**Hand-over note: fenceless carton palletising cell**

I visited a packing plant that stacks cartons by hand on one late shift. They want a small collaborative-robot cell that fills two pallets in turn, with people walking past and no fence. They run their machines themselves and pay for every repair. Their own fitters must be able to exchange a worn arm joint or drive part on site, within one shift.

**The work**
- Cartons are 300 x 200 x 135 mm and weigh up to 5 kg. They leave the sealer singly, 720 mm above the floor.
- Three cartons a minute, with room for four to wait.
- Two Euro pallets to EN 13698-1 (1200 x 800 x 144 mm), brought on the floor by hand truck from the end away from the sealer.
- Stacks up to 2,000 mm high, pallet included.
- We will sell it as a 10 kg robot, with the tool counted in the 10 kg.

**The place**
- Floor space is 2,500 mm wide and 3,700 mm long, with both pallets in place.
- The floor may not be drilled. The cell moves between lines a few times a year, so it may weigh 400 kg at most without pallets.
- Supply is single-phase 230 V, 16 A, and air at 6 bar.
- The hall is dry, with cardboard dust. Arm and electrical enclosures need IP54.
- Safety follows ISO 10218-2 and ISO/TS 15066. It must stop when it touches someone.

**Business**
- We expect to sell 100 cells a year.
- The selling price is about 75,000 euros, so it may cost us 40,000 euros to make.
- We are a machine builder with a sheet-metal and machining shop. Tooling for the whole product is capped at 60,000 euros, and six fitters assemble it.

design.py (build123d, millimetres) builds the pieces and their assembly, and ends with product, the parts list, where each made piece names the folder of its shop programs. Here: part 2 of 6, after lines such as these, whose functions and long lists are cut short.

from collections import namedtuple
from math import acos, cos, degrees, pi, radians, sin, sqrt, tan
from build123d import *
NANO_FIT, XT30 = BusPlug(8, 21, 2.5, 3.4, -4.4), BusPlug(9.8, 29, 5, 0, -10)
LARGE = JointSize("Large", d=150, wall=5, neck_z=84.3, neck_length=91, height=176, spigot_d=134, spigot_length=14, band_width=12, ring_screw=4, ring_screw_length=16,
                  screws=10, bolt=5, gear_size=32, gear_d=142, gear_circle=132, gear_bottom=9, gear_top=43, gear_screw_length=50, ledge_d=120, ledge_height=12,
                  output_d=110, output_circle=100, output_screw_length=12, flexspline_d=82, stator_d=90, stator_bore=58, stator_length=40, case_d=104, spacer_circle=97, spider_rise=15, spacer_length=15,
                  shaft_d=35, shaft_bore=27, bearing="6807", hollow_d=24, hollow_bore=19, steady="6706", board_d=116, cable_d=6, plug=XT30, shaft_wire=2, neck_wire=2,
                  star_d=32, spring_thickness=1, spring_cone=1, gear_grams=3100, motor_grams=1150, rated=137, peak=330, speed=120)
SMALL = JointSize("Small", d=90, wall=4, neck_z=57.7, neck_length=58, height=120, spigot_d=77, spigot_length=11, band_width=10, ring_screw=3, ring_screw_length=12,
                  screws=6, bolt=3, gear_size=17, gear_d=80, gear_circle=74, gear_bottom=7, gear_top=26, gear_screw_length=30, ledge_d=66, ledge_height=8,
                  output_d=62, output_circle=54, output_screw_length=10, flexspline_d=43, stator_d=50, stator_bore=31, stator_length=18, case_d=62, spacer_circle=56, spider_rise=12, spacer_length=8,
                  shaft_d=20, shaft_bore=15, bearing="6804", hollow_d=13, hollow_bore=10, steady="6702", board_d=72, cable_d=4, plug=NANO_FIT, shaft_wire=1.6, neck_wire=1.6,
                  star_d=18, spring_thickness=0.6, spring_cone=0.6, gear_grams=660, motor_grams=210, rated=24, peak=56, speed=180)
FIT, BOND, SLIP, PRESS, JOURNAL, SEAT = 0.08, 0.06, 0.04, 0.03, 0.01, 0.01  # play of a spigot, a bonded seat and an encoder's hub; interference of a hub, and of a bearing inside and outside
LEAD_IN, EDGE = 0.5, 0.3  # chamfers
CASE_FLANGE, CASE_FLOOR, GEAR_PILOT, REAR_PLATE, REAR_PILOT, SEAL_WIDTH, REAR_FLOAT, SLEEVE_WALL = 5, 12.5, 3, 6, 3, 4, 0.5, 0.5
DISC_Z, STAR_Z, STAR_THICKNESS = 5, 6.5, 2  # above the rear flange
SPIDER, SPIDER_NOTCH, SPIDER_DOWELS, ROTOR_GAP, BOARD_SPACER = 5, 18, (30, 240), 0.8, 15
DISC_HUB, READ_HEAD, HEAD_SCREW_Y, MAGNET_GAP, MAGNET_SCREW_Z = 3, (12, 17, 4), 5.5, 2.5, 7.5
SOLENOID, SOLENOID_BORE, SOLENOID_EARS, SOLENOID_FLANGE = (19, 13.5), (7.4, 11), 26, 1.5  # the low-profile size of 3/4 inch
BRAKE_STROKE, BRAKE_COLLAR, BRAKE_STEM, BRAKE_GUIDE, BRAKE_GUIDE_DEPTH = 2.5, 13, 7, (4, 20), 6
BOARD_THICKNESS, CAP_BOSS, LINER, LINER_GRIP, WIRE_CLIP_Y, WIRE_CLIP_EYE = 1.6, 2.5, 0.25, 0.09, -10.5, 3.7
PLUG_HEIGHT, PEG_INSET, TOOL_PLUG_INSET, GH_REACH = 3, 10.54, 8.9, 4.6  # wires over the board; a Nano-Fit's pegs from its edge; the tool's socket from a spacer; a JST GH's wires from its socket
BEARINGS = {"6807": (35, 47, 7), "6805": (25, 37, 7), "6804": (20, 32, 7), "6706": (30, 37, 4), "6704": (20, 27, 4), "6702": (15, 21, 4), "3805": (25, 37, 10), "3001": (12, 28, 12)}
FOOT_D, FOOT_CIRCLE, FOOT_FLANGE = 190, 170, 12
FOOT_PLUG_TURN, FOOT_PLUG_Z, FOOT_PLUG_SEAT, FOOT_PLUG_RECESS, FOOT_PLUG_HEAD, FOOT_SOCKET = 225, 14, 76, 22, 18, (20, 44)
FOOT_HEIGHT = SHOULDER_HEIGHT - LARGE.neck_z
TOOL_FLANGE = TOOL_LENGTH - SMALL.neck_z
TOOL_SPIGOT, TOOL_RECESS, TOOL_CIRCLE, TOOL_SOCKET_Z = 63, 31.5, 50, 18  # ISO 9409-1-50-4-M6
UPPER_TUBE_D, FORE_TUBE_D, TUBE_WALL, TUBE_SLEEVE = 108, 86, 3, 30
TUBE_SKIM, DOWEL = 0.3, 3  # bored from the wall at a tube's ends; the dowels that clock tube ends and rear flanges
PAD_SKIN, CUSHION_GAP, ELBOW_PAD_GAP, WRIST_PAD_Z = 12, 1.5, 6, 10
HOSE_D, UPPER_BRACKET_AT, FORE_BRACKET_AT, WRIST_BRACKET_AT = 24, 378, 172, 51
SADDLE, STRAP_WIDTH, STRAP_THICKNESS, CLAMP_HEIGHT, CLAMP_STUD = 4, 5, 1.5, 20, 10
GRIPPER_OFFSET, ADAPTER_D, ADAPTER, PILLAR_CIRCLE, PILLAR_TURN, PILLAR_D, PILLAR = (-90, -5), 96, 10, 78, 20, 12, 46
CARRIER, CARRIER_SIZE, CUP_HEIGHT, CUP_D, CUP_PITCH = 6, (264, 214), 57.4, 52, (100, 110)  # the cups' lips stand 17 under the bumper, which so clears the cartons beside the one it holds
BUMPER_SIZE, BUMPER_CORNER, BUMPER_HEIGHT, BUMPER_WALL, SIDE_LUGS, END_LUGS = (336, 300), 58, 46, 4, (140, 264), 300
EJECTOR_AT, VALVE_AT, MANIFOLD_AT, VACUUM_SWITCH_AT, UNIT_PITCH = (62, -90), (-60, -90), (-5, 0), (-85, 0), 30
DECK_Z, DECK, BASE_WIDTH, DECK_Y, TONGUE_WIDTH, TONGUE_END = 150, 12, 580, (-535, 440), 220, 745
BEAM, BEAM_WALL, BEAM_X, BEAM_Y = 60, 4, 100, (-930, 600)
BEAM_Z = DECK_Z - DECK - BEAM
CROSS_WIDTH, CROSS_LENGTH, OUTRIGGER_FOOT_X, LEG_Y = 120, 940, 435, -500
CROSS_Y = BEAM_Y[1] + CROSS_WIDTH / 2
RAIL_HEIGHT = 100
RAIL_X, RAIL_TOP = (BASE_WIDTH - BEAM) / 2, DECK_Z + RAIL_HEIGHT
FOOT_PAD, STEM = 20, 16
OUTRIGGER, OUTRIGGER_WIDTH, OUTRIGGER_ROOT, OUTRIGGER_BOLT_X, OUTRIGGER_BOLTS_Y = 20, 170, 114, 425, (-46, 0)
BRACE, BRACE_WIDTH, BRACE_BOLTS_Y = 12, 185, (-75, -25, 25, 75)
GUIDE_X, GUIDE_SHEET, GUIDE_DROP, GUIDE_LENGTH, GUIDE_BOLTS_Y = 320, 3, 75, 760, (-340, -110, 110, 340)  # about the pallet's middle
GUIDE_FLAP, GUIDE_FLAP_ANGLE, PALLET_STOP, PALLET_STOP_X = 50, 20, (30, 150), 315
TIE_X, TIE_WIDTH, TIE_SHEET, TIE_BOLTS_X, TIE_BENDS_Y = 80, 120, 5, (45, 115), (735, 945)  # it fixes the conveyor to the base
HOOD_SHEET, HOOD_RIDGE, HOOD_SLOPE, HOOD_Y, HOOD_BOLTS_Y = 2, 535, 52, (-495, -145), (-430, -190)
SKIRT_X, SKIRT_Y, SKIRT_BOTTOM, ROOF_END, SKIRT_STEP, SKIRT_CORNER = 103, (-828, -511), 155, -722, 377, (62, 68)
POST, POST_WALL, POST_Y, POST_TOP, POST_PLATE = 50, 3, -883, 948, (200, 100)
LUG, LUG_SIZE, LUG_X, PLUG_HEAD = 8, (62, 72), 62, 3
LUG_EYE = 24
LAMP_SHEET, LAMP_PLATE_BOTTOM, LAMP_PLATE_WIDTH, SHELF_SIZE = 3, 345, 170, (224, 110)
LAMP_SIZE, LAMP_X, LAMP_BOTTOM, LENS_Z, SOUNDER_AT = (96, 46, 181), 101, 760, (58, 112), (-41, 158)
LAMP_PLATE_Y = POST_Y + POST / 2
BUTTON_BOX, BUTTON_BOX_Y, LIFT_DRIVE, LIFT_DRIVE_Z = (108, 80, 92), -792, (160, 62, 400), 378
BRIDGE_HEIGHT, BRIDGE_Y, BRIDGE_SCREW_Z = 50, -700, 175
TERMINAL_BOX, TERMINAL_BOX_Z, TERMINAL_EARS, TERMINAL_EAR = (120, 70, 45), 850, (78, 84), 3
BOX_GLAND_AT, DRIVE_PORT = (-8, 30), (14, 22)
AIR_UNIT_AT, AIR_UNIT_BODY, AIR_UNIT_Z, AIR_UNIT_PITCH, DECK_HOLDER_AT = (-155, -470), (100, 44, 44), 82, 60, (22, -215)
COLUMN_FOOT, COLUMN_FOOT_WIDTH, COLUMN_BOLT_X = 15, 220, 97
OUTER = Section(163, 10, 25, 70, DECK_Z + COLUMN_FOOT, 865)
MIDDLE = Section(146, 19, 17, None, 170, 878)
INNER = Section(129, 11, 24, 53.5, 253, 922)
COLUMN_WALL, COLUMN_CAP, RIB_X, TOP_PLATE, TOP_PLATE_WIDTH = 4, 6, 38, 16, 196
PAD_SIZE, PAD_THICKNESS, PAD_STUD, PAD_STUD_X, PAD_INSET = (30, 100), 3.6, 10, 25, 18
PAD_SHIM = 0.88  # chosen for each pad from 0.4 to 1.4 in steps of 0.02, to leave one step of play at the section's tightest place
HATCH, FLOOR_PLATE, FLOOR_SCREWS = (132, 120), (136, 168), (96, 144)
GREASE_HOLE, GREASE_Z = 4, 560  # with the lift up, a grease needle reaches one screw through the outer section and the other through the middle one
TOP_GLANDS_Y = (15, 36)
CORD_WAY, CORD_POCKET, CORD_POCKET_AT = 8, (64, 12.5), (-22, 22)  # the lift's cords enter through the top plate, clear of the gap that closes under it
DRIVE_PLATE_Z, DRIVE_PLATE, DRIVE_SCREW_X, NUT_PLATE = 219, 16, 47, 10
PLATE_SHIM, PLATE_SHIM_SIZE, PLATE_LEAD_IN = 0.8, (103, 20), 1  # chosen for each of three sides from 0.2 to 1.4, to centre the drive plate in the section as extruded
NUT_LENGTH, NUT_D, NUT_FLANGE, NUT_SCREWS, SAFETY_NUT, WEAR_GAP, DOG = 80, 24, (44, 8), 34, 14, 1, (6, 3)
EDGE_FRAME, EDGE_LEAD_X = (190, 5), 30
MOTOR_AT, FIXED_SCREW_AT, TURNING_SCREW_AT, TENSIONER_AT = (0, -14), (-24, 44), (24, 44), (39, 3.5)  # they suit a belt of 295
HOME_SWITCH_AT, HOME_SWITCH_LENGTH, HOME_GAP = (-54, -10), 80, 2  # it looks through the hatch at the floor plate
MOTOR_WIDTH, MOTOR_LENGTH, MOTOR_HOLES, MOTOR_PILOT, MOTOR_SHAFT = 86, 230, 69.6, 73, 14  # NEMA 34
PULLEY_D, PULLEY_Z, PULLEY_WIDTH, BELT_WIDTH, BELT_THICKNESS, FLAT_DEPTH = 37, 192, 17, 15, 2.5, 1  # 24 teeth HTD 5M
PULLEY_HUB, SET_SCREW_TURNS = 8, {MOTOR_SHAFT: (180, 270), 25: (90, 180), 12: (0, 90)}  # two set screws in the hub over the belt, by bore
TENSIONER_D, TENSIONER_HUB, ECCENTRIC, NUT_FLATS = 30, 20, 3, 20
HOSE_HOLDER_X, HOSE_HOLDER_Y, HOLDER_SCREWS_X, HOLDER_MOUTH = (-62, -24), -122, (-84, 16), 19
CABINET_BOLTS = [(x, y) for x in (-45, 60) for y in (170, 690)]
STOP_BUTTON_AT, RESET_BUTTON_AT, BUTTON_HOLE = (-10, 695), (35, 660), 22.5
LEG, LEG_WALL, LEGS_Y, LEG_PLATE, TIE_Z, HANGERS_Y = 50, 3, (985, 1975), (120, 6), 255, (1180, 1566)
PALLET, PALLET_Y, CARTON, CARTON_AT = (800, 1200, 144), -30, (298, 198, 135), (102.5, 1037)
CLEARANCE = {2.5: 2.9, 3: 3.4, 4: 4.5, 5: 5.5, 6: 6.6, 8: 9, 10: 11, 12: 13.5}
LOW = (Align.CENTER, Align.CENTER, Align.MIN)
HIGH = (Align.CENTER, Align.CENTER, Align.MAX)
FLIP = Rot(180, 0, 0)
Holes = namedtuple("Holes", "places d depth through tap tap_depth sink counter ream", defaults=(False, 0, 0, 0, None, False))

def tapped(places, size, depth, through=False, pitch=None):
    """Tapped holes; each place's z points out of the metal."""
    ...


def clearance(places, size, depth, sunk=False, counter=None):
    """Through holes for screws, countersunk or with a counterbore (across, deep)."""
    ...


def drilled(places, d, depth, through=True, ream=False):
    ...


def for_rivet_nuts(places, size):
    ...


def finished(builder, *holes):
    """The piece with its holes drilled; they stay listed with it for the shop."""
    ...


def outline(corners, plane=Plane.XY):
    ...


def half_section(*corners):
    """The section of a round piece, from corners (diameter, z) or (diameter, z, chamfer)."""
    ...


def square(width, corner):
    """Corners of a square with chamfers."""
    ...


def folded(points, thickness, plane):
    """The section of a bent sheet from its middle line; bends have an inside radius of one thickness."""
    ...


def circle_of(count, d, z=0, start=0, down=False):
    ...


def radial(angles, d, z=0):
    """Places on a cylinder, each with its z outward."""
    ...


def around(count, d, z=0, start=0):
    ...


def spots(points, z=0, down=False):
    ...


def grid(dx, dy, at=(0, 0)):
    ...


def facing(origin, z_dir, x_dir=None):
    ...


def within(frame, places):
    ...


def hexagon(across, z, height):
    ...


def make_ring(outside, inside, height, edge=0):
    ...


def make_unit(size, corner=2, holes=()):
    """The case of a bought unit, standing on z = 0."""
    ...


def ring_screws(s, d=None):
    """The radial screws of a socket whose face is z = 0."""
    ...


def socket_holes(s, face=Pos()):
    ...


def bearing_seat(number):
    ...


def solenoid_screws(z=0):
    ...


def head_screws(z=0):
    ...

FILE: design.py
def make_disc_spring(s):
    """Pressed by three quarters of its cone, and drawn a tenth into star wheel and circlip."""
    outside, inside, low, high = s.shaft_d + 7, s.star_d + 0.5, -0.1, s.spring_height + 0.1
    with BuildPart() as spring:
        revolve(half_section((outside, low), (outside, low + s.spring_thickness), (inside, high), (inside, high - s.spring_thickness)))
    return spring.part


def make_lead_sleeve(s):
    """It lines the hole that the motor's leads pass."""
    outside, length = s.cable_d + 2 * SLEEVE_WALL + 0.1, REAR_PLATE + REAR_PILOT
    with BuildPart() as sleeve:
        revolve(half_section((s.cable_d, -length), (outside, -length), (outside, 0), (outside + 2, 0), (outside + 2, 1), (s.cable_d, 1)))
    return sleeve.part


def make_solenoid():
    """Its flange lies on z = 0."""
    with BuildPart() as coil:
        Cylinder(SOLENOID[0] / 2, SOLENOID[1], align=LOW)
        with BuildSketch():
            SlotOverall(SOLENOID_EARS + 6.4, 6.4)
        extrude(amount=SOLENOID_FLANGE)
        Cylinder(SOLENOID_BORE[0] / 2, SOLENOID_BORE[1], align=LOW, mode=Mode.SUBTRACT)
        return finished(coil, clearance(solenoid_screws(SOLENOID_FLANGE), 3, SOLENOID_FLANGE))


def make_brake_pin(s):
    """The solenoid's plunger, held clear of the star wheel; without power its spring drops the collar between the teeth.
    It slides on a hardened pin in the rear flange, which takes the tooth's blow and ends the stroke; z = 0 is the rear flange's top."""
    lifted, top = STAR_Z + BRAKE_STROKE, s.spider_rise + SPIDER + SOLENOID_BORE[1]
    bore, floor = BRAKE_GUIDE[0] + 0.08, BRAKE_GUIDE[1] - BRAKE_GUIDE_DEPTH + BRAKE_STROKE
    with BuildPart() as pin:
        revolve(half_section((0, floor), (bore, floor), (bore, lifted, LEAD_IN), (BRAKE_COLLAR, lifted, EDGE), (BRAKE_COLLAR, lifted + STAR_THICKNESS), (BRAKE_STEM, lifted + STAR_THICKNESS),
                             (BRAKE_STEM, top, LEAD_IN), (0, top)))
    return pin.part


def disc_screw(d):
    return radial([270], d, DISC_Z / 2)


def make_encoder_disc(s):
    """Its hub stands on the rear bearing's inner ring, which sets the read gap; z = 0 is the rear flange's top."""
    hub, rim, bottom = s.shaft_d + 2 * DISC_HUB, 2 * s.star_r + 1, BEARINGS[s.bearing][2] - REAR_PILOT - REAR_PLATE
    with BuildPart() as disc:
        revolve(half_section((s.shaft_d, bottom, EDGE), (hub, bottom), (hub, DISC_Z), (rim, DISC_Z), (rim, DISC_Z + 1), (s.shaft_d, DISC_Z + 1)))
        return finished(disc, tapped(disc_screw(hub), 3, DISC_HUB + 0.3, through=True))


def make_encoder_head():
    """A reflective read head. It reaches 5 under the code disc, and its window looks up at the track from 1 below."""
    length, _, height = READ_HEAD
    with BuildPart() as head:
        with Locations((length / 2 - 3.5, 0, 0)):
            Box(*READ_HEAD, align=LOW)
        with Locations((length - 6, 0, height)):
            Box(3, 4, 0.6, mode=Mode.SUBTRACT)
        return finished(head, clearance(head_screws(height), 3, height))


def board_plugs(s):
    """The plugs that hang beneath a drive board."""
    return dict(motor=(max(s.lead_r, s.star_r + 7.5), 0), brake=(-s.star_r - 3, 11.5), encoder=(-s.star_r - 5.5, -13))


def make_drive_board(s):
    with BuildPart() as board:
        with BuildSketch():
            Circle(s.board_d / 2)
            with Locations((s.flat_x, 0)):
                Rectangle(s.d, s.d, align=(Align.MIN, Align.CENTER), mode=Mode.SUBTRACT)
            Circle(s.hollow_bore / 2, mode=Mode.SUBTRACT)
            with PolarLocations(s.spacer_circle / 2, 4, start_angle=45):
                Circle(1.6, mode=Mode.SUBTRACT)
            if s.plug == NANO_FIT:
                pegs = [(PEG_INSET - s.board_d / 2, s.plug.aside + side * s.plug.pitch / 2) for side in (-1, 1)]
                with Locations(*pegs, *[peg[::-1] for peg in pegs]):
                    Circle(0.85, mode=Mode.SUBTRACT)
        extrude(amount=BOARD_THICKNESS)
    return board.part


def make_wire_grommet(s):
    """It is slit, and closes on the three wires in the board's middle hole, so that their twist doesn't reach the plugs; z = 0 is the board's underside."""
    # The slit is drawn shut
    bore, outside, top = round(2.15 * s.shaft_wire, 1), s.hollow_bore + 0.2, BOARD_THICKNESS + 1
    with BuildPart() as grommet:
        revolve(half_section((bore, -1, 0.8), (outside, -1, LEAD_IN), (outside, BOARD_THICKNESS), (outside + 1.4, BOARD_THICKNESS), (outside + 1.4, top), (bore, top, 0.8)))
    return grommet.part


def make_wire_clip():
    """Its jaws grip the board's edge, which lies on x = 0, and its tie holds the wires that go down to the neck."""
    height = BOARD_THICKNESS + 2
    with BuildPart() as clip:
        with Locations((-1, 0, -1)):
            Box(6, 6, height, align=LOW)
        with Locations((WIRE_CLIP_EYE, 0, -1)):
            Cylinder(3.2, height, align=LOW)
            Cylinder(2.2, height, align=LOW, mode=Mode.SUBTRACT)
        with Locations((-4, 0, BOARD_THICKNESS / 2)):
            Box(8, 6, BOARD_THICKNESS - SLIP, mode=Mode.SUBTRACT)
    return clip.part


# ================================================================ arm links
def foot_bolts(z):
    return circle_of(4, FOOT_CIRCLE, z)


def foot_dowels(z, down=False):
    return circle_of(2, FOOT_CIRCLE, z, 20, down)


FOOT_PLUG = radial([FOOT_PLUG_TURN], 2 * FOOT_PLUG_SEAT, FOOT_PLUG_Z)[0]


def make_arm_foot():
    s = LARGE
    seat = FOOT_HEIGHT - s.spigot_length - 0.5
    with BuildPart() as foot:
        revolve(half_section((s.spigot_d - 4, 0), (FOOT_D, 0, LEAD_IN), (FOOT_D, 7), (s.neck_d + 8, 22), (s.neck_d, FOOT_HEIGHT - s.band_width - 1), (s.neck_d, FOOT_HEIGHT),
                             (s.spigot_d, FOOT_HEIGHT, LEAD_IN), (s.spigot_d, seat), (s.spigot_d - 4, seat)))
        with Locations(FOOT_PLUG):
            Cylinder(FOOT_PLUG_RECESS / 2, FOOT_D / 2, align=LOW, mode=Mode.SUBTRACT)
        bolts = Holes(foot_bolts(FOOT_HEIGHT), 8.5, FOOT_HEIGHT, True, counter=(16, FOOT_HEIGHT - FOOT_FLANGE + 3))
        return finished(foot, bolts, drilled(foot_dowels(0, True), 8, 20, ream=True), socket_holes(s, Pos(0, 0, FOOT_HEIGHT)), tapped([FOOT_PLUG], 16, 12, through=True, pitch=1.5))


def make_foot_plug():
    """M12, L-coded (IEC 61076-2-111), on an M16 x 1.5 thread; its wires and their plugs go in through its hole."""
    with BuildPart() as plug:
        revolve(half_section((0, -9), (16, -9, 1), (16, 0), (12, 0), (12, FOOT_PLUG_HEAD + 11, LEAD_IN), (9.5, FOOT_PLUG_HEAD + 11), (9.5, FOOT_PLUG_HEAD + 2), (0, FOOT_PLUG_HEAD + 2)))
        hexagon(18, 0, FOOT_PLUG_HEAD)
    return plug.part


def make_foot_socket():
    """The end of the arm's lead, with its coupling nut on z = 0."""
    d, length = FOOT_SOCKET
    with BuildPart() as socket:
        revolve(half_section((0, 9), (12, 9), (12, 0), (d - 2, 0, LEAD_IN), (d - 2, 12), (d, 12, LEAD_IN), (d, length - 12), (12, length), (0, length)))
    return socket.part


def tube_seat(tube_d):
    return tube_d - 2 * (TUBE_WALL - TUBE_SKIM)


def tube_dowel(d, z):
    return radial([180], d, z)[0]


def make_tube_end(s, cone, tube_d):
    """A spigot for a joint's neck, a cone, and a sleeve that is bonded into an arm tube and clocked by a dowel."""
    spigot, sleeve, rim = s.spigot_d - FIT, tube_seat(tube_d) - 2 * BOND, s.ring_screw_length - (s.neck_d - s.spigot_d) / 2
    bore, inside = s.spigot_d - 2 * rim, tube_d - 2 * TUBE_WALL - 6
    waist = [(inside, cone - 6), (bore, 6)] if bore > sleeve else [(inside, cone - 2), (bore, cone - 2)]
    with BuildPart() as end:
        revolve(half_section((bore, -s.spigot_length, LEAD_IN), (spigot, -s.spigot_length, LEAD_IN), (spigot, 0), (s.neck_d, 0), (s.neck_d, 2), (tube_d + 1, cone), (sleeve, cone),
                             (sleeve, cone + TUBE_SLEEVE, LEAD_IN), (inside, cone + TUBE_SLEEVE, LEAD_IN), *waist))
        return finished(end, tapped(ring_screws(s, s.spigot_d), s.ring_screw, rim + 0.5, through=True), drilled([tube_dowel(sleeve, cone + TUBE_SLEEVE / 2)], DOWEL, 3.5, ream=True))


def make_arm_tube(d, length):
    """Both ends are bored for their sleeves, and their dowel holes lie in line."""
    seat, bore, deep = tube_seat(d), d - 2 * TUBE_WALL, TUBE_SLEEVE + 1
    with BuildPart() as tube:
        revolve(half_section((seat, 0, LEAD_IN), (d, 0), (d, length), (seat, length, LEAD_IN), (seat, length - deep), (bore, length - deep), (bore, deep), (seat, deep)))
        return finished(tube, drilled([tube_dowel(d, z) for z in (TUBE_SLEEVE / 2, length - TUBE_SLEEVE / 2)], DOWEL, TUBE_WALL, ream=True))


def tool_screws(z, down=True):
    return circle_of(4, TOOL_CIRCLE, z, 45, down)


TOOL_SOCKET = around(1, SMALL.neck_d, -TOOL_SOCKET_Z, 90)[0]


def make_tool_flange():
    s, face = SMALL, -TOOL_FLANGE
    with BuildPart() as flange:
        revolve(half_section((0, face + 6), (TOOL_RECESS, face + 6), (TOOL_RECESS, face, LEAD_IN), (TOOL_SPIGOT, face, LEAD_IN), (TOOL_SPIGOT, face + 6.5), (s.neck_d, face + 6.5, 3), (s.neck_d, 0),
                             (s.spigot_d, 0, LEAD_IN), (s.spigot_d, -s.spigot_length - 0.5), (s.spigot_d - 12, -s.spigot_length - 0.5), (s.spigot_d - 12, face + 13), (0, face + 13)))
        return finished(flange, tapped(tool_screws(face), 6, 13, through=True), drilled(circle_of(1, TOOL_CIRCLE, face, down=True), 6, 13, ream=True),
                        socket_holes(s), tapped([TOOL_SOCKET], 8, 12, through=True, pitch=1))


def make_tool_socket():
    with BuildPart() as socket:
        revolve(half_section((0, -10), (8, -10), (8, 0), (10, 0), (10, 3), (8, 3), (8, 9), (5.5, 9), (5.5, 4), (0, 4)))
    return socket.part


def pad_hollow(rows):
    """The radius and the top of the room inside a pad."""
    return min(r for _, r in rows[1:-2]) - PAD_SKIN, rows[-1][0] - 2 * PAD_SKIN


def horseshoe(corners, legs):
    """A section of (radius, z) that runs half round, and on toward +x in two legs."""
    revolve(outline(corners, Plane.YZ), Axis.Z, 180)
    extrude(outline(corners, Plane.YZ), legs, dir=(1, 0, 0))
    extrude(outline(corners, Plane((0, 0, 0), x_dir=(0, -1, 0), z_dir=(-1, 0, 0))), legs, dir=(1, 0, 0))


def make_pad(bore, legs, rows):
    """A ribbed skin of foam that stands on the housing by its two end walls, and is open for the housing's neck."""
    inside, top = pad_hollow(rows)
    with BuildPart() as pad:
        horseshoe([(bore / 2, 0), *[(r, z) for z, r in rows], (bore / 2, rows[-1][0], 3), (bore / 2, top), (inside, top, 8), (inside, PAD_SKIN, 8), (bore / 2, PAD_SKIN)], legs)
    return pad.part


def make_cushion(bore, legs, rows):
    """The sealed air cushion that fills a pad; a touch raises its pressure, and its sensor opens both channels of the stop circuit."""
    (inside, top), near = pad_hollow(rows), bore / 2 + CUSHION_GAP
    with BuildPart() as cushion:
        horseshoe([(near, PAD_SKIN, 3), (inside, PAD_SKIN, 8), (inside, top, 8), (near, top, 3)], legs)
    return cushion.part


def clamp_place(b):
    return Pos(0, b.reach, b.height) * Rot(0, 0, b.turn)


def make_hose_bracket(b):
    """A saddle for straps, on a tube along y, and an arm for the conduit clamp."""
    r = b.tube_d / 2
    with BuildPart() as bracket:
        with BuildSketch(Plane.XZ):
            with Locations((0, SADDLE / 2)):
                Circle(r + SADDLE / 2)
            with Locations((0, 0.6 * r)):
                Rectangle(2 * r, r, align=(Align.CENTER, Align.MIN), mode=Mode.INTERSECT)
        extrude(amount=b.length / 2, both=True)
        if len(b.straps) > 1:
            arm = [(-9, r), (9, r), (9, r + 12), (b.reach + 11, b.height - 20), (b.reach + 11, b.height), (b.reach - 11, b.height), (b.reach - 11, b.height - 20), (-9, r + 12)]
        else:
            arm = [(-4, r), (4, r), (4, b.height, 3), (b.reach - 12, b.height), (b.reach - 12, r + 3), (-4, r + 3)]
        extrude(outline(arm, Plane.YZ), 12, both=True)
        with BuildSketch(Plane.XZ):
            Circle(r)
        extrude(amount=b.length, both=True, mode=Mode.SUBTRACT)
        for y in b.straps:
            with Locations(Pos(0, y + STRAP_WIDTH / 2 + 0.2, SADDLE / 2) * Rot(90, 0, 0)):
                add(make_ring(b.tube_d + SADDLE + 2 * STRAP_THICKNESS + 1, b.tube_d + SADDLE, STRAP_WIDTH + 0.4), mode=Mode.SUBTRACT)
        with Locations(clamp_place(b)):
            Hole(2, CLAMP_STUD + 1)
    return bracket.part


def make_conduit_clamp():
    """It stands on a thread-forming stud; the hose runs along y, and can slide in it."""
    with BuildPart() as clamp:
        Cylinder(9, 6, align=LOW)
        Cylinder(2.5, CLAMP_STUD, align=HIGH)
        with Locations((0, 0, CLAMP_HEIGHT)):
            Cylinder(HOSE_D / 2 + 5, 20, rotation=(90, 0, 0))
            Cylinder(HOSE_D / 2 + 1, 20, rotation=(90, 0, 0), mode=Mode.SUBTRACT)
    return clamp.part


# ================================================================ gripper
TOOL_AXIS = (-GRIPPER_OFFSET[0], -GRIPPER_OFFSET[1])  # on the carrier plate
CUPS = [(k * CUP_PITCH[0], side * CUP_PITCH[1] / 2) for k in (-1, 0, 1) for side in (-1, 1)]
BUMPER_SCREWS = grid(*SIDE_LUGS) + [(side * END_LUGS / 2, 0) for side in (-1, 1)]


def unit_screws(at, z, down=False):
    return spots([(at[0] + side * UNIT_PITCH / 2, at[1]) for side in (-1, 1)], z, down)


def pillar_places(z=0):
    return circle_of(4, PILLAR_CIRCLE, z, PILLAR_TURN)


def make_gripper_adapter():
    with BuildPart() as adapter:
        revolve(half_section((0, -ADAPTER), (ADAPTER_D, -ADAPTER, 1), (ADAPTER_D, 0, 1), (TOOL_RECESS - FIT, 0), (TOOL_RECESS - FIT, 5, LEAD_IN), (0, 5)))
        return finished(adapter, clearance(tool_screws(0, False), 6, ADAPTER), clearance(pillar_places(), 6, ADAPTER, sunk=True), drilled(circle_of(1, TOOL_CIRCLE), 6, ADAPTER, ream=True))


def make_pillar():
    with BuildPart() as pillar:
        revolve(half_section((0, 0), (PILLAR_D, 0, LEAD_IN), (PILLAR_D, PILLAR, LEAD_IN), (0, PILLAR)))
        return finished(pillar, tapped([FLIP, Pos(0, 0, PILLAR)], 6, 12))


def make_carrier_plate():
    with BuildPart() as plate:
        with BuildSketch():
            RectangleRounded(*CARRIER_SIZE, 30)
            with GridLocations(SIDE_LUGS[0], 0, 2, 1):
                SlotCenterToCenter(SIDE_LUGS[1], 20, rotation=90)
            SlotCenterToCenter(END_LUGS, 20)
            with Locations(TOOL_AXIS):
                Circle(PILLAR_CIRCLE / 2 + 10)
            with Locations((-50, 50), (50, 60), (-50, -48), (40, -48)):
                SlotOverall(56, 30, mode=Mode.SUBTRACT)
            with Locations((0, 88), (-100, 88), (100, 88)):
                SlotOverall(36, 14, mode=Mode.SUBTRACT)
            with Locations(*CUPS):
                Circle(5.25, mode=Mode.SUBTRACT)
            with Locations(*BUMPER_SCREWS, *[p for at in (EJECTOR_AT, VALVE_AT, MANIFOLD_AT, VACUUM_SWITCH_AT) for p in unit_screws(at, 0)]):
                Circle(CLEARANCE[4] / 2, mode=Mode.SUBTRACT)
            with Locations(TOOL_AXIS):
                with Locations(*pillar_places()):
                    Circle(CLEARANCE[6] / 2, mode=Mode.SUBTRACT)
                with PolarLocations(TOOL_CIRCLE / 2, 4, start_angle=45):  # for the driver
                    Circle(6.5, mode=Mode.SUBTRACT)
        extrude(amount=CARRIER)
    return plate.part


def make_bumper():
    """A rounded band about the cups, hung from the carrier plate by six lugs."""
    with BuildPart() as bumper:
        with BuildSketch(Plane.XY.offset(CARRIER)):
            RectangleRounded(*BUMPER_SIZE, BUMPER_CORNER)
            RectangleRounded(BUMPER_SIZE[0] - 2 * BUMPER_WALL, BUMPER_SIZE[1] - 2 * BUMPER_WALL, BUMPER_CORNER - BUMPER_WALL, mode=Mode.SUBTRACT)
        extrude(amount=-BUMPER_HEIGHT)
        fillet(bumper.edges().filter_by(Axis.Z, reverse=True), 1.5)
        with GridLocations(SIDE_LUGS[0], SIDE_LUGS[1] + 10, 2, 2):
            Box(18, 23, 14, align=HIGH)
        with GridLocations(END_LUGS + 10, 0, 2, 1):
            Box(23, 18, 14, align=HIGH)
        with Locations(*BUMPER_SCREWS):
            Hole(1.6, 14)
    return bumper.part


def make_suction_cup():
    """A bellows cup on its long M10 x 1 stem, as the vacuum draws it in."""
    lip = -CUP_HEIGHT
    with BuildPart() as cup:
        revolve(half_section((5, 14), (10, 14), (10, 0), (22, 0), (22, lip + 30), (CUP_D - 6, lip + 23), (32, lip + 17), (CUP_D - 4, lip + 11), (34, lip + 7), (CUP_D, lip),
                             (CUP_D - 6, lip), (26, lip + 7), (24, lip + 26), (5, lip + 28)))
    return cup.part


def make_cup_fitting():
    with BuildPart() as fitting:
        hexagon(15, 0, 11)
        Cylinder(5.5, 18, align=LOW)
        Cylinder(5, 9, align=LOW, mode=Mode.SUBTRACT)
        Hole(2.2)
    return fitting.part


def make_air_unit(size):
    """A valve, ejector, switch or manifold, held by two M4 screws from beneath."""
    return make_unit(size, 3, [tapped(unit_screws((0, 0), 0, True), 4, 8)])


# ================================================================ base
def make_box_tube(width, height, wall, length, *holes):
    """A length of hollow section along z, from z = 0."""
    with BuildPart() as tube:
        with BuildSketch():
            RectangleRounded(width, height, 1.5 * wall)
            RectangleRounded(width - 2 * wall, height - 2 * wall, 0.5 * wall, mode=Mode.SUBTRACT)
        extrude(amount=length)
        return finished(tube, *holes)


def on_wall(x_or_y, at, lengths, across=0):
    """Places on a wall of a hollow section, at these lengths along it."""
    way = 1 if at > 0 else -1
    return [facing((at, across, z), (way, 0, 0)) if x_or_y == "x" else facing((across, at, z), (0, way, 0)) for z in lengths]


def make_plate(size, thickness, corner, *holes):
    with BuildPart() as plate:
        with BuildSketch():
            RectangleRounded(*size, corner)
        extrude(amount=thickness)
        return finished(plate, *holes)


COLUMN_BOLTS = grid(2 * COLUMN_BOLT_X, 2 * COLUMN_BOLT_X) + [(COLUMN_BOLT_X, 0), (-COLUMN_BOLT_X, 0), (0, COLUMN_BOLT_X), (0, -COLUMN_BOLT_X)]
GUIDE_BOLTS = [(side * RAIL_X, PALLET_Y + y) for side in (-1, 1) for y in GUIDE_BOLTS_Y]
AIR_UNIT_BOLTS = [(AIR_UNIT_AT[0], AIR_UNIT_AT[1] + y) for y in (-AIR_UNIT_PITCH / 2, AIR_UNIT_PITCH / 2)]
DECK_HOLDER_SCREWS = [(DECK_HOLDER_AT[0] + x, DECK_HOLDER_AT[1] + TOP_PLATE / 2) for x in HOLDER_SCREWS_X]
CABLE_WELLS = [(0, -155), (0, 330), (0, 500)]


def make_deck():
    half, tongue = BASE_WIDTH / 2, TONGUE_WIDTH / 2
    side = [(half, DECK_Y[0], 6), (half, DECK_Y[1], 6), (tongue, DECK_Y[1], 20), (tongue, TONGUE_END, 6)]
    with BuildPart() as deck:
        with BuildSketch():
            add(outline(side + [(-x, y, c) for x, y, c in side[::-1]]))
            with Locations((-168, 265), (168, 265)):  # cable bays
                RectangleRounded(96, 270, 20, mode=Mode.SUBTRACT)
            RectangleRounded(FLOOR_PLATE[0] + 3, FLOOR_PLATE[1] + 3, 9, mode=Mode.SUBTRACT)
            with Locations(*CABLE_WELLS):
                RectangleRounded(70, 70, 15, mode=Mode.SUBTRACT)
        extrude(amount=DECK)
        return finished(deck, tapped(spots(COLUMN_BOLTS + CABINET_BOLTS, DECK), 8, DECK, through=True), tapped(spots(GUIDE_BOLTS + AIR_UNIT_BOLTS, DECK), 6, DECK, through=True),
                        tapped(spots(DECK_HOLDER_SCREWS, DECK), 5, DECK, through=True))


def make_beam():
    return make_box_tube(BEAM, BEAM, BEAM_WALL, BEAM_Y[1] - BEAM_Y[0])


def make_rail():
    """A side rail; its z runs from the conveyor end to the post end."""
    return make_box_tube(BEAM, RAIL_HEIGHT, BEAM_WALL, DECK_Y[1] - DECK_Y[0] - 20,
                         for_rivet_nuts(on_wall("y", RAIL_HEIGHT / 2, [DECK_Y[1] - 10 - y for y in BRACE_BOLTS_Y + HOOD_BOLTS_Y]), 8))


def make_cross_member():
    middle = CROSS_LENGTH / 2
    tips = [place for y in OUTRIGGER_BOLTS_Y for place in on_wall("y", BEAM / 2, [middle - OUTRIGGER_BOLT_X, middle + OUTRIGGER_BOLT_X], y)]
    return make_box_tube(CROSS_WIDTH, BEAM, BEAM_WALL, CROSS_LENGTH, for_rivet_nuts(tips, 10), for_rivet_nuts(on_wall("y", -BEAM / 2, [middle + x for x in TIE_BOLTS_X]), 8))


def make_pallet_stop():
    """Under the outrigger; the pallet's corner block and cross board meet its flat side."""
    return make_box_tube(PALLET_STOP[0], BEAM, BEAM_WALL, PALLET_STOP[1])


TIE_FEET = [(CROSS_Y, BEAM_Z, 8), (LEGS_Y[0], TIE_Z - LEG / 2, 6)]  # y, z and screw

def make_conveyor_tie():
    """From under the base's cross member to under the conveyor's first leg frame, so that the pick point stays where it was taught."""
    (low_y, low, _), (high_y, high, _) = [(y, z - TIE_SHEET / 2, d) for y, z, d in TIE_FEET]
    with BuildPart() as tie:
        extrude(folded([(low_y - LEG / 2, low), (TIE_BENDS_Y[0], low), (TIE_BENDS_Y[1], high), (high_y + LEG / 2, high)], TIE_SHEET, Plane.YZ.offset(TIE_X)), TIE_WIDTH / 2, both=True)
        for y, z, d in TIE_FEET:
            with Locations(*[(x, y, z) for x in TIE_BOLTS_X]):
                Hole(CLEARANCE[d] / 2, 2 * TIE_SHEET)
    return tie.part


def make_base_leg():
    return make_box_tube(BEAM, BEAM, BEAM_WALL, BEAM)


def make_post_plate():
    return make_plate(POST_PLATE, DECK, 6)


def make_post():
    return make_box_tube(POST, POST, POST_WALL, POST_TOP - PLUG_HEAD - DECK_Z)


def make_tow_lug():
    return make_plate(LUG_SIZE, LUG, 4, drilled(spots([(0, -8)], LUG), LUG_EYE, LUG))


def make_hood_bridge():
    """It stands across the beams, and the hood's skirts are screwed to its ends."""
    half, y = SKIRT_X - HOOD_SHEET / 2, BRIDGE_SCREW_Z - DECK_Z + DECK - BRIDGE_HEIGHT / 2
    return make_plate((2 * half, BRIDGE_HEIGHT), DECK, 3, tapped([facing((side * half, y, DECK / 2), (side, 0, 0)) for side in (-1, 1)], 6, 12))


def make_foot_pad():
    return make_plate((BEAM + 14, BEAM + 14), FOOT_PAD, 6, tapped([FLIP], STEM, FOOT_PAD, through=True))


def make_levelling_foot():
    with BuildPart() as foot:
        revolve(half_section((0, 0), (76, 0, 2), (76, 8), (34, 18), (24, 26), (STEM, 26), (STEM, BEAM_Z - 2, 1), (0, BEAM_Z - 2)))
    return foot.part


def make_outrigger():
    """It reaches along x from the deck's tongue to a round tip, and flares toward the side rail; the flare ends short of the pallet's corner."""
    half, tip, flare = OUTRIGGER_WIDTH / 2, OUTRIGGER_FOOT_X, 120
    with BuildPart() as outrigger:
        with BuildSketch():
            with BuildLine():
                FilletPolyline((tip, half), (OUTRIGGER_ROOT, half), (OUTRIGGER_ROOT, -half - flare), (GUIDE_X - 120, -half - flare), (GUIDE_X - 40, -half), (tip, -half), radius=[40, 8, 30, 70])
                ThreePointArc((tip, -half), (tip + half, 0), (tip, half))
            make_face()
        extrude(amount=OUTRIGGER)
        return finished(outrigger, clearance(spots([(OUTRIGGER_BOLT_X, y) for y in OUTRIGGER_BOLTS_Y], OUTRIGGER), 10, OUTRIGGER))


def make_column_brace():
    length = BASE_WIDTH / 2 - 5 - OUTER.width / 2
    with BuildPart() as brace:
        with BuildSketch():
            with Locations((OUTER.width / 2 + length / 2, 0)):
                RectangleRounded(length, BRACE_WIDTH, 6)
            with Locations(*[(RAIL_X, y) for y in BRACE_BOLTS_Y]):
                Circle(CLEARANCE[8] / 2, mode=Mode.SUBTRACT)
        extrude(amount=BRACE)
    return brace.part


PALLET_SENSOR = facing((GUIDE_X, 0, -GUIDE_DROP / 2 - 5), (-1, 0, 0))  # it looks at the pallet's middle block


def make_pallet_guide():
    """An angle under the deck's edge that the pallet slides along, with a lead-in flap at each end; y = 0 is the pallet's middle."""
    t, half, angle = GUIDE_SHEET, GUIDE_LENGTH / 2, radians(GUIDE_FLAP_ANGLE)
    middle, bend = GUIDE_X - t / 2, half + t
    tip_x, tip_y = middle - GUIDE_FLAP * sin(angle), bend + GUIDE_FLAP * cos(angle)
    with BuildPart() as guide:
        extrude(folded([(RAIL_X - 18, -t / 2), (middle, -t / 2), (middle, -GUIDE_DROP)], t, Plane.XZ), half, both=True)
        extrude(folded([(tip_x, -tip_y), (middle, -bend), (middle, bend), (tip_x, tip_y)], t, Plane.XY.offset(-GUIDE_DROP)), GUIDE_DROP - 4 * t, dir=(0, 0, 1))
        with Locations(*[(RAIL_X, y) for y in GUIDE_BOLTS_Y]):
            Hole(CLEARANCE[6] / 2, 5)
        with Locations(PALLET_SENSOR):
            Hole(9.25, 5)
    return guide.part


def make_barrel_sensor(d, length):
    """A threaded sensor that looks down from z = 0."""
    with BuildPart() as sensor:
        revolve(half_section((0, 0), (d, 0, LEAD_IN), (d, length, LEAD_IN), (0, length)))
    return sensor.part


SKIRT_SCREWS = [facing((side * (SKIRT_X + HOOD_SHEET / 2), BRIDGE_Y, BRIDGE_SCREW_Z), (side, 0, 0)) for side in (-1, 1)]


def make_hood():
    """A gable over the air unit: flanged feet on the rails at the front, upright skirts toward the post."""
    t, slope = HOOD_SHEET, tan(radians(HOOD_SLOPE))
    foot_z = RAIL_TOP + t / 2
    foot_x, eave_z = (HOOD_RIDGE - foot_z) / slope, HOOD_RIDGE - SKIRT_X * slope
    relief = (SKIRT_X - 6, HOOD_RIDGE - (SKIRT_X - 6) * slope)

    def gable(*half):
        return [(-x, z) for x, z in half[::-1]] + [(0, HOOD_RIDGE), *half]

    with BuildPart() as hood:
        extrude(folded(gable((foot_x, foot_z), (BASE_WIDTH / 2 - 5, foot_z)), t, Plane.XZ.offset(-HOOD_Y[1])), HOOD_Y[1] - HOOD_Y[0], dir=(0, -1, 0))
        extrude(folded(gable(relief), t, Plane.XZ.offset(-HOOD_Y[0])), HOOD_Y[0] - SKIRT_Y[1], dir=(0, -1, 0))
        extrude(folded(gable((SKIRT_X, eave_z), (SKIRT_X, SKIRT_BOTTOM)), t, Plane.XZ.offset(-SKIRT_Y[1])), SKIRT_Y[1] - SKIRT_Y[0], dir=(0, -1, 0))
        corner = [(ROOF_END, HOOD_RIDGE + 10), (ROOF_END, SKIRT_STEP), (SKIRT_Y[0] + SKIRT_CORNER[0], SKIRT_STEP), (SKIRT_Y[0], SKIRT_STEP - SKIRT_CORNER[1]), (SKIRT_Y[0], HOOD_RIDGE + 10)]
        extrude(outline(corner, Plane.YZ), BASE_WIDTH, both=True, mode=Mode.SUBTRACT)
        with Locations(*[(side * RAIL_X, y, RAIL_TOP) for side in (-1, 1) for y in HOOD_BOLTS_Y]):
            Hole(CLEARANCE[8] / 2 + 0.5, 5)
        with Locations(*SKIRT_SCREWS):
            Hole(CLEARANCE[6] / 2 + 0.5, 5)
    return hood.part


def make_air_service_unit():
    """Shut-off valve, filter and regulator on a foot. The valve's knob and the gauge face the hood's open gable."""
    depth, height = AIR_UNIT_BODY[1:]
    with BuildPart() as unit:
        Box(80, AIR_UNIT_PITCH + 16, 8, align=LOW)
        Box(70, 20, AIR_UNIT_Z, align=LOW)
        with Locations((0, 0, AIR_UNIT_Z)):
            Box(*AIR_UNIT_BODY)
            Cylinder(17, height, align=LOW)
            with Locations(facing((0, -depth / 2, 0), (0, -1, 0), (1, 0, 0))):
                with Locations((-28, 0)):
                    Cylinder(20, 16, align=LOW)
                with Locations((28, 0)):
                    Cylinder(15, 10, align=LOW)
                    Box(8, 30, 26, align=LOW)
                    with Locations(Pos(0, 8, 19) * Rot(0, 90, 0)):  # for a padlock
                        Hole(3.5, 5)
        return finished(unit, clearance(spots([(0, side * AIR_UNIT_PITCH / 2) for side in (-1, 1)], 8), 6, 8))


# ================================================================ lamp post: the plate's y is LAMP_PLATE_Y on the post's back
LAMP_SCREWS = [(side * LAMP_X, LAMP_BOTTOM + z) for side in (-1, 1) for z in (45, 155)]
LAMP_LEAD_Z, BUSH_HOLE = LAMP_BOTTOM + 100, 12
DRIVE_HOLES = (120, 340)
DRIVE_SCREWS = grid(*DRIVE_HOLES, (0, LIFT_DRIVE_Z + LIFT_DRIVE[2] / 2))
BUTTON_BOXES = [(side * (BUTTON_BOX[0] / 2 + 0.5), BUTTON_BOX_Y) for side in (-1, 1)]
TERMINALS = facing((0, LAMP_PLATE_Y + LAMP_SHEET, TERMINAL_BOX_Z), (0, 1, 0), (1, 0, 0))
BOX_SCREWS = [(x + dx, y) for x, y in BUTTON_BOXES for dx in (-35, 35)]


def make_lamp_plate():
    """A T of sheet for lamps, terminal box and lift drive, bent over at the top as a shelf for the button boxes."""
    t, wide, shelf = LAMP_SHEET, LAMP_X + LAMP_SIZE[0] / 2 + 3, POST_TOP + LAMP_SHEET / 2
    with BuildPart() as plate:
        extrude(folded([(LAMP_PLATE_Y + t / 2, POST_TOP - 20), (LAMP_PLATE_Y + t / 2, shelf), (LAMP_PLATE_Y + SHELF_SIZE[1], shelf)], t, Plane.YZ), SHELF_SIZE[0] / 2, both=True)
        half = [(LAMP_PLATE_WIDTH / 2, LAMP_PLATE_BOTTOM, 4), (LAMP_PLATE_WIDTH / 2, LAMP_BOTTOM - 3), (wide, LAMP_BOTTOM - 3, 4), (wide, POST_TOP - 5, 3)]
        extrude(outline(half + [(-x, *rest) for x, *rest in half[::-1]], Plane.XZ.offset(-LAMP_PLATE_Y)), t, dir=(0, 1, 0))
        for points, d in ((LAMP_SCREWS, CLEARANCE[4]), (DRIVE_SCREWS, CLEARANCE[5]), ([(side * LAMP_X, LAMP_LEAD_Z) for side in (-1, 1)], BUSH_HOLE)):
            with Locations(*[facing((x, LAMP_PLATE_Y, z), (0, -1, 0)) for x, z in points]):
                Hole(d / 2, t)
        for points, d in ((BOX_SCREWS, CLEARANCE[4]), (BUTTON_BOXES, BUSH_HOLE)):
            with Locations(*spots(points, POST_TOP)):
                Hole(d / 2, t)
        return finished(plate, tapped(within(TERMINALS, spots(grid(*TERMINAL_EARS))), 4, t, through=True))


def make_terminal_box():
    """Its back lies on z = 0; the leads enter through membranes in its sides."""
    width, height, depth = TERMINAL_BOX
    with BuildPart() as box:
        add(make_unit(TERMINAL_BOX, 5))
        with Locations((0, 0, depth - 10)):  # the lid's seam
            add(make_unit((width + 2, height + 2, 1)).cut(make_unit((width - 2, height - 2, 1), 4)), mode=Mode.SUBTRACT)
        with BuildSketch(), GridLocations(TERMINAL_EARS[0], 0, 2, 1):
            SlotCenterToCenter(TERMINAL_EARS[1], 12, rotation=90)
        extrude(amount=TERMINAL_EAR)
        return finished(box, clearance(spots(grid(*TERMINAL_EARS), TERMINAL_EAR), 4, TERMINAL_EAR))


def make_bush():
    """It lines a lead's hole in the lamp plate, from the side of z = 0."""
    with BuildPart() as bush:
        revolve(half_section((5, -LAMP_SHEET), (BUSH_HOLE + 0.3, -LAMP_SHEET), (BUSH_HOLE + 0.3, 0), (BUSH_HOLE + 4, 0), (BUSH_HOLE + 4, 2, 1), (5, 2)))
    return bush.part


def lamp_body(bottom, top, inset=0):
    with BuildSketch(Plane.XY.offset(bottom)) as plan:
        Rectangle(LAMP_SIZE[0] - 2 * inset, 12, align=(Align.CENTER, Align.MAX))
        with Locations((0, -12)):
            Ellipse(LAMP_SIZE[0] / 2 - inset, LAMP_SIZE[1] - 12 - inset, align=(Align.CENTER, Align.CENTER))
        Rectangle(LAMP_SIZE[0], 60, align=(Align.CENTER, Align.MIN), mode=Mode.SUBTRACT)
    return Solid.extrude(plan.sketch.face(), (0, 0, top - bottom))


def make_lamp():
    """A half-round wall signal light; its back lies on y = 0."""
    with BuildPart() as lamp:
        add(lamp_body(0, LAMP_SIZE[2]))
        chamfer(lamp.edges().group_by(Axis.Z)[-1], 3)
        with Locations((0, -12, LENS_Z[0])):
            Box(LAMP_SIZE[0] + 2, LAMP_SIZE[1], LENS_Z[1] - LENS_Z[0], align=(Align.CENTER, Align.MAX, Align.MIN), mode=Mode.SUBTRACT)
        with Locations(Pos(SOUNDER_AT[0], -LAMP_SIZE[1] + 12, SOUNDER_AT[1]) * Rot(90, 0, 0)), GridLocations(0, 6, 1, 4):  # the sounder's slots
            Box(7, 3, 26, mode=Mode.SUBTRACT)
        return finished(lamp, tapped([facing((0, 0, z - LAMP_BOTTOM), (0, 1, 0)) for _, z in LAMP_SCREWS[:2]], 4, 9))


def make_lamp_lens():
    with BuildPart() as lens:
        add(lamp_body(*LENS_Z))
        Box(LAMP_SIZE[0] + 2, 24, 2 * LAMP_SIZE[2], mode=Mode.SUBTRACT)
        with Locations(*[(0, 0, LENS_Z[0] + k * (LENS_Z[1] - LENS_Z[0]) / 3) for k in (1, 2)]):  # three tiers
            add(lamp_body(-0.5, 0.5, -1).cut(lamp_body(-1, 1, 1)), mode=Mode.SUBTRACT)
    return lens.part


BOX_GLAND = facing(((BUTTON_BOX[0] - 3) / 2, *BOX_GLAND_AT), (1, 0, 0))


def make_button_box(side_glands):
    with BuildPart() as box:
        Box(BUTTON_BOX[0] - 3, BUTTON_BOX[1] - 3, BUTTON_BOX[2], align=LOW)
        with Locations((0, 0, BUTTON_BOX[2] / 2)):
            Box(*BUTTON_BOX[:2], 6)
        fillet(box.edges().filter_by(Axis.Z), 4)
        with Locations((0, 0, 12)):
            Box(BUTTON_BOX[0] - 9, BUTTON_BOX[1] - 9, BUTTON_BOX[2] - 15, align=LOW, mode=Mode.SUBTRACT)
        return finished(box, tapped(spots([(-35, 0), (35, 0)], down=True), 4, 8), drilled([FLIP], 12, 12), drilled([Pos(0, 0, BUTTON_BOX[2])], BUTTON_HOLE, 3),
                        *[tapped([place], 12, 3, through=True, pitch=1.5) for place in side_glands])


def make_button(kind):
    """A 22 mm panel button with its contact block; the panel's face is z = 0."""
    with BuildPart() as button:
        revolve(half_section((0, -42), (22, -42), (22, 0), (40 if kind == "stop" else 29, 0), (40 if kind == "stop" else 29, 16 if kind == "stop" else 9, 1.5), (0, 16 if kind == "stop" else 9)))
        if kind == "selector":
            with Locations((0, 0, 9)):
                Box(26, 8, 12, align=LOW)
    return button.part


def make_button_nut():
    return make_ring(29, 22, 6, LEAD_IN)


def make_mushroom():
    with BuildPart() as head:
        revolve(half_section((0, 16), (24, 16), (24, 22), (42, 24), (42, 34, 3), (0, 36)))
    return head.part


def make_lift_drive():
    """Its back lies on z = 0, and its y points down; the service port lies low in its side."""
    width, depth, height = LIFT_DRIVE
    with BuildPart() as drive:
        add(make_unit((width, height, depth), 8))
        with Locations((-width / 2, height / 2 - DRIVE_PORT[1] + 2, depth / 3)):
            Box(16, *DRIVE_PORT[::-1], mode=Mode.SUBTRACT)
        return finished(drive, tapped(spots(grid(*DRIVE_HOLES), down=True), 5, 10))


# ================================================================ lift column
def column_plan(c):
    """The outside of a column section, with two lengthwise grooves on each face."""
    with BuildSketch() as plan:
        add(outline(square(c.width, c.corner)))
        with PolarLocations(c.width / 2, 4):
            with Locations((0, -RIB_X), (0, RIB_X)):
                Rectangle(2, 3, mode=Mode.SUBTRACT)
    return plan.sketch


def ports(c, z, down=False):
    return spots(grid(2 * c.port, 2 * c.port), z, down)


def pad_places(c, upper):
    """Guide pads stand inside a section at its top, and outside it at its bottom; z points away from the wall."""
    if upper:
        return [place * FLIP for place in around(4, c.width - 2 * COLUMN_WALL, c.top - c.bottom - PAD_INSET)]
    return around(4, c.width, PAD_INSET)


DRIVE_PLATE_SIDES, DRIVE_PLATE_WIDTH = (0, 180, 270), MIDDLE.width - 2 * (COLUMN_WALL + PLATE_SHIM)


def drive_plate_screws(width, z):
    return [Rot(0, 0, turn) * Pos(width / 2, y, z) * Rot(0, 90, 0) for turn in DRIVE_PLATE_SIDES for y in (-DRIVE_SCREW_X, DRIVE_SCREW_X)]


PAD_STUDS = [(0, -PAD_STUD_X), (0, PAD_STUD_X)]
TOP_GLANDS = [facing((-TOP_PLATE_WIDTH / 2, y, TOP_PLATE / 2), (-1, 0, 0)) for y in TOP_GLANDS_Y]


def make_column_tube(c):
    length, holes = c.top - c.bottom, []
    with BuildPart() as tube:
        with BuildSketch():
            add(column_plan(c))
            add(outline(square(c.width - 2 * COLUMN_WALL, c.inner_corner)), mode=Mode.SUBTRACT)
        extrude(amount=length)
        if c.port:
            holes.append(tapped(ports(c, 0, True) + ports(c, length), 6, 20))
        else:
            holes.append(clearance(drive_plate_screws(c.width, DRIVE_PLATE_Z + DRIVE_PLATE / 2 - c.bottom), 5, COLUMN_WALL, sunk=True))
        if c != INNER:
            holes.append(drilled(on_wall("x", c.width / 2, [GREASE_Z - c.bottom], TURNING_SCREW_AT[1]), GREASE_HOLE, COLUMN_WALL))
        pads = (around(4, c.width, length - PAD_INSET) if c != INNER else []) + (around(4, c.width, PAD_INSET) if c != OUTER else [])
        return finished(tube, *holes, drilled([pad * stud for pad in pads for stud in spots(PAD_STUDS)], PAD_STUD, COLUMN_WALL, ream=True))


def make_guide_pad():
    """Wide, so that it bears near the sections' corners. Its back lies on z = 0; two sections shut it in, and the studs' press only keeps it for fitting."""
    with BuildPart() as pad:
        with BuildSketch():
            RectangleRounded(*PAD_SIZE, 4)
        extrude(amount=PAD_THICKNESS, taper=2)
        chamfer(pad.edges().group_by(Axis.Z)[-1], 1)
        with Locations(*PAD_STUDS):
            Cylinder((PAD_STUD + 0.08) / 2, 3.4, align=HIGH)
        chamfer(pad.edges().group_by(Axis.Z)[0], LEAD_IN)
        with Locations(*PAD_STUDS):  # they hold grease
            Hole(3)
    return pad.part


def make_pad_shim():
    return make_plate(PAD_SIZE, PAD_SHIM, 4, drilled(spots(PAD_STUDS, PAD_SHIM), PAD_STUD + 0.5, PAD_SHIM))


def make_column_cap(c, inner):
    """The dark wiper frame on a section's top, about the next section."""
    with BuildPart() as cap:
        with BuildSketch():
            add(outline(square(c.width, c.corner)))
            add(outline(square(inner.width + 1.2, inner.corner)), mode=Mode.SUBTRACT)
        extrude(amount=COLUMN_CAP)
        return finished(cap, *([clearance(ports(c, COLUMN_CAP), 6, COLUMN_CAP, sunk=True)] if c.port else []))


def make_column_foot():
    with BuildPart() as foot:
        with BuildSketch():
            RectangleRounded(COLUMN_FOOT_WIDTH, COLUMN_FOOT_WIDTH, 8)
            RectangleRounded(*HATCH, 6, mode=Mode.SUBTRACT)
        extrude(amount=COLUMN_FOOT)
        return finished(foot, clearance(spots(COLUMN_BOLTS, COLUMN_FOOT), 8, COLUMN_FOOT), clearance(ports(OUTER, 0, True), 6, COLUMN_FOOT, sunk=True),
                        tapped(spots(grid(*FLOOR_SCREWS), down=True), 8, COLUMN_FOOT, through=True))


def make_floor_plate():
    """It carries the fixed screw and closes the foot from beneath. It drops between the beams; the middle section then stands on the foot,
    and belt, tensioner and home switch lie open in the hatch."""
    return make_plate(FLOOR_PLATE, DECK, 8, clearance(spots(grid(*FLOOR_SCREWS), DECK), 8, DECK), clearance(spots([FIXED_SCREW_AT], DECK), 12, DECK))


TENSIONER_SCREW_AT = (TENSIONER_AT[0], TENSIONER_AT[1] + ECCENTRIC)
KEEPERS = (within(Pos(*FIXED_SCREW_AT), circle_of(2, BEARINGS["3805"][1] + 9, down=True))
           + within(Pos(*TURNING_SCREW_AT), circle_of(2, BEARINGS["3001"][1] + 9, DRIVE_PLATE)))  # screws whose washers keep the bearings in


def make_drive_plate():
    """It closes the middle section, and carries the motor, the turning nut and the turning screw."""
    with BuildPart() as plate:
        extrude(outline(square(DRIVE_PLATE_WIDTH, MIDDLE.inner_corner)), DRIVE_PLATE)
        chamfer(plate.edges().group_by(Axis.Z)[-1], PLATE_LEAD_IN)
        seats = [Holes(spots([FIXED_SCREW_AT], down=True), 33.5, DRIVE_PLATE, True, counter=bearing_seat("3805"), ream=True),
                 Holes(spots([TURNING_SCREW_AT], DRIVE_PLATE), 22, DRIVE_PLATE, True, counter=bearing_seat("3001"), ream=True),
                 Holes(spots([MOTOR_AT], DRIVE_PLATE), 25, DRIVE_PLATE, True, counter=(MOTOR_PILOT, 2.5), ream=True)]
        return finished(plate, *seats, clearance(spots(grid(MOTOR_HOLES, MOTOR_HOLES, MOTOR_AT), DRIVE_PLATE), 6, DRIVE_PLATE),
                        tapped(KEEPERS, 4, 8.5), tapped(spots([TENSIONER_SCREW_AT], down=True), 6, 9.5),
                        tapped(spots([HOME_SWITCH_AT], DRIVE_PLATE), 12, DRIVE_PLATE, through=True, pitch=1), tapped(drive_plate_screws(DRIVE_PLATE_WIDTH, DRIVE_PLATE / 2), 5, 13))


def make_plate_shim():
    """It goes up between drive plate and section, with its slots about the two screws; y = 0 is their height."""
    length, height = PLATE_SHIM_SIZE
    with BuildPart() as shim:
        with BuildSketch():
            with Locations((0, DRIVE_PLATE / 2 - PLATE_LEAD_IN)):
                Rectangle(length, height, align=(Align.CENTER, Align.MAX))
            with Locations((0, height / 2)), GridLocations(2 * DRIVE_SCREW_X, 0, 2, 1):
                SlotCenterToCenter(height, CLEARANCE[5], rotation=90, mode=Mode.SUBTRACT)
        extrude(amount=PLATE_SHIM)
    return shim.part


def nut_screws(z):
    return spots([(-NUT_SCREWS / 2, 0), (NUT_SCREWS / 2, 0)], z)


def make_nut_plate():
    """It closes the inner section about the motor, hangs from the upper stage's nut, and keys its safety nut."""
    with BuildPart() as plate:
        with BuildSketch():
            add(outline(square(INNER.width, INNER.corner)))
            with Locations(MOTOR_AT):
                add(outline(square(MOTOR_WIDTH + 2, 6)), mode=Mode.SUBTRACT)
                Rectangle(MOTOR_WIDTH - 16, MOTOR_WIDTH, align=(Align.CENTER, Align.MAX), mode=Mode.SUBTRACT)
            with Locations((HOME_SWITCH_AT[0] + 8, HOME_SWITCH_AT[1])):  # for the switch's lead
                RectangleRounded(20, 12, 4, mode=Mode.SUBTRACT)
            with Locations((FIXED_SCREW_AT[0], FIXED_SCREW_AT[1] - 10)):
                SlotCenterToCenter(20, NUT_D + 2, rotation=90, mode=Mode.SUBTRACT)
            with BuildSketch(mode=Mode.SUBTRACT), Locations(TURNING_SCREW_AT):
                Circle(11.2)
                Rectangle(24, NUT_FLATS + 0.4, mode=Mode.INTERSECT)
        extrude(amount=NUT_PLATE)
        return finished(plate, clearance(ports(INNER, 0, True), 6, NUT_PLATE, sunk=True), tapped(within(Pos(*TURNING_SCREW_AT), nut_screws(NUT_PLATE)), 5, NUT_PLATE, through=True))


def holder_screws(y):
    return [facing((x, y, TOP_PLATE / 2), (0, -1, 0)) for x in HOLDER_SCREWS_X]


def make_top_plate():
    with BuildPart() as plate:
        extrude(outline(square(TOP_PLATE_WIDTH, 8)), TOP_PLATE)
        with Locations(CORD_POCKET_AT):
            Cylinder(CORD_POCKET[0] / 2, CORD_POCKET[1], align=LOW, mode=Mode.SUBTRACT)
        return finished(plate, tapped(foot_bolts(TOP_PLATE), 8, TOP_PLATE, through=True), drilled(foot_dowels(TOP_PLATE), 8, 10, through=False, ream=True),
                        clearance(ports(INNER, TOP_PLATE), 6, TOP_PLATE, sunk=True), tapped(holder_screws(-TOP_PLATE_WIDTH / 2), 5, 11),
                        tapped(TOP_GLANDS, 12, 11, pitch=1.5), drilled(TOP_GLANDS, CORD_WAY, TOP_PLATE_WIDTH / 2 + CORD_POCKET_AT[0] - CORD_POCKET[0] / 2 + 6))


def make_sensing_edge():
    """A flat pressure-sensitive frame about the inner section, under the top plate. A hand in the gap that closes there presses it, and the lift stops."""
    with BuildPart() as frame:
        with BuildSketch():
            add(outline(square(EDGE_FRAME[0], 8)))
            add(outline(square(INNER.width + 4, INNER.corner)), mode=Mode.SUBTRACT)
        extrude(amount=-EDGE_FRAME[1])
    return frame.part


def make_hose_holder():
    """Two clips that the hoses snap into."""
    # A rib in each clip lies in the hose's corrugation; both are drawn smooth
    back = -TOP_PLATE_WIDTH / 2
    with BuildPart() as holder:
        with BuildSketch():
            with Locations((sum(HOLDER_SCREWS_X) / 2, back)):
                Rectangle(HOLDER_SCREWS_X[1] - HOLDER_SCREWS_X[0] + 12, 8, align=(Align.CENTER, Align.MAX))
            with Locations(*[(x, HOSE_HOLDER_Y) for x in HOSE_HOLDER_X]):
                Rectangle(22, back - HOSE_HOLDER_Y, align=(Align.CENTER, Align.MIN))
                Circle(HOSE_D / 2 + 3.5)
                Circle(HOSE_D / 2, mode=Mode.SUBTRACT)
                Rectangle(HOLDER_MOUTH, HOSE_D, align=(Align.CENTER, Align.MAX), mode=Mode.SUBTRACT)
        extrude(amount=TOP_PLATE)
        with Locations(*holder_screws(back - 8)):
            Hole(CLEARANCE[5] / 2, 8)
    return holder.part


def make_lift_motor():
    with BuildPart() as motor:
        extrude(outline(square(MOTOR_WIDTH, 6)), MOTOR_LENGTH)
        Cylinder(MOTOR_PILOT / 2 - 0.02, 2, align=HIGH)
        Hole(MOTOR_SHAFT / 2 + 0.03, 40)
        return finished(motor, tapped(spots(grid(MOTOR_HOLES, MOTOR_HOLES), down=True), 6, 12))


def cut_flats(d, z):
    """The flats for the set screws of a pulley whose underside lies at z."""
    flat = Solid.make_box(2, d, PULLEY_HUB - 1).moved(Pos(d / 2 - FLAT_DEPTH, -d / 2, z + PULLEY_WIDTH + 0.5))
    add([flat.rotate(Axis.Z, turn) for turn in SET_SCREW_TURNS[d]], mode=Mode.SUBTRACT)


def make_motor_shaft():
    end = PULLEY_Z - DRIVE_PLATE_Z - DRIVE_PLATE
    with BuildPart() as shaft:
        revolve(half_section((0, end), (MOTOR_SHAFT, end, LEAD_IN), (MOTOR_SHAFT, 39.9), (0, 39.9)))
        cut_flats(MOTOR_SHAFT, end)
    return shaft.part


def pulley_screws(shaft, d):
    return radial(SET_SCREW_TURNS[shaft], d, PULLEY_WIDTH + PULLEY_HUB / 2)


def make_pulley(shaft):
    """Without flanges, so that the belt slides off."""
    # The teeth of pulleys and belt are left off
    bore, hub, top = shaft + 0.02, max(shaft + 9, 26), PULLEY_WIDTH + PULLEY_HUB
    with BuildPart() as pulley:
        revolve(half_section((bore, 0), (PULLEY_D, 0, EDGE), (PULLEY_D, PULLEY_WIDTH, EDGE), (hub, PULLEY_WIDTH), (hub, top, EDGE), (bore, top, EDGE)))
        return finished(pulley, tapped(pulley_screws(shaft, hub), 5, (hub - shaft) / 2 + 0.6, through=True))


def make_tensioner_hub():
    """Turned about its screw, it sets the belt's tension, with two thirds of its travel left for take-up; z = 0 is the pulleys' underside."""
    with BuildPart() as hub:
        with Locations((0, 0, -1)):
            Cylinder(TENSIONER_HUB / 2, PULLEY_WIDTH + 2, align=LOW)
        hexagon(22, -5, 4)
        with Locations((0, ECCENTRIC)):
            Cylinder(6.5, DRIVE_PLATE_Z - PULLEY_Z, align=LOW)
            Hole(CLEARANCE[6] / 2)
    return hub.part


def make_tension_roller():
    """It runs on the belt's back, and its flanges guide the belt."""
    bore, flange, top = TENSIONER_HUB + 0.06, TENSIONER_D + 5, PULLEY_WIDTH
    with BuildPart() as roller:
        revolve(half_section((bore, -0.5), (flange, -0.5), (flange, 0.5), (TENSIONER_D, 0.5), (TENSIONER_D, top - 0.5), (flange, top - 0.5), (flange, top + 0.5), (bore, top + 0.5)))
    return roller.part
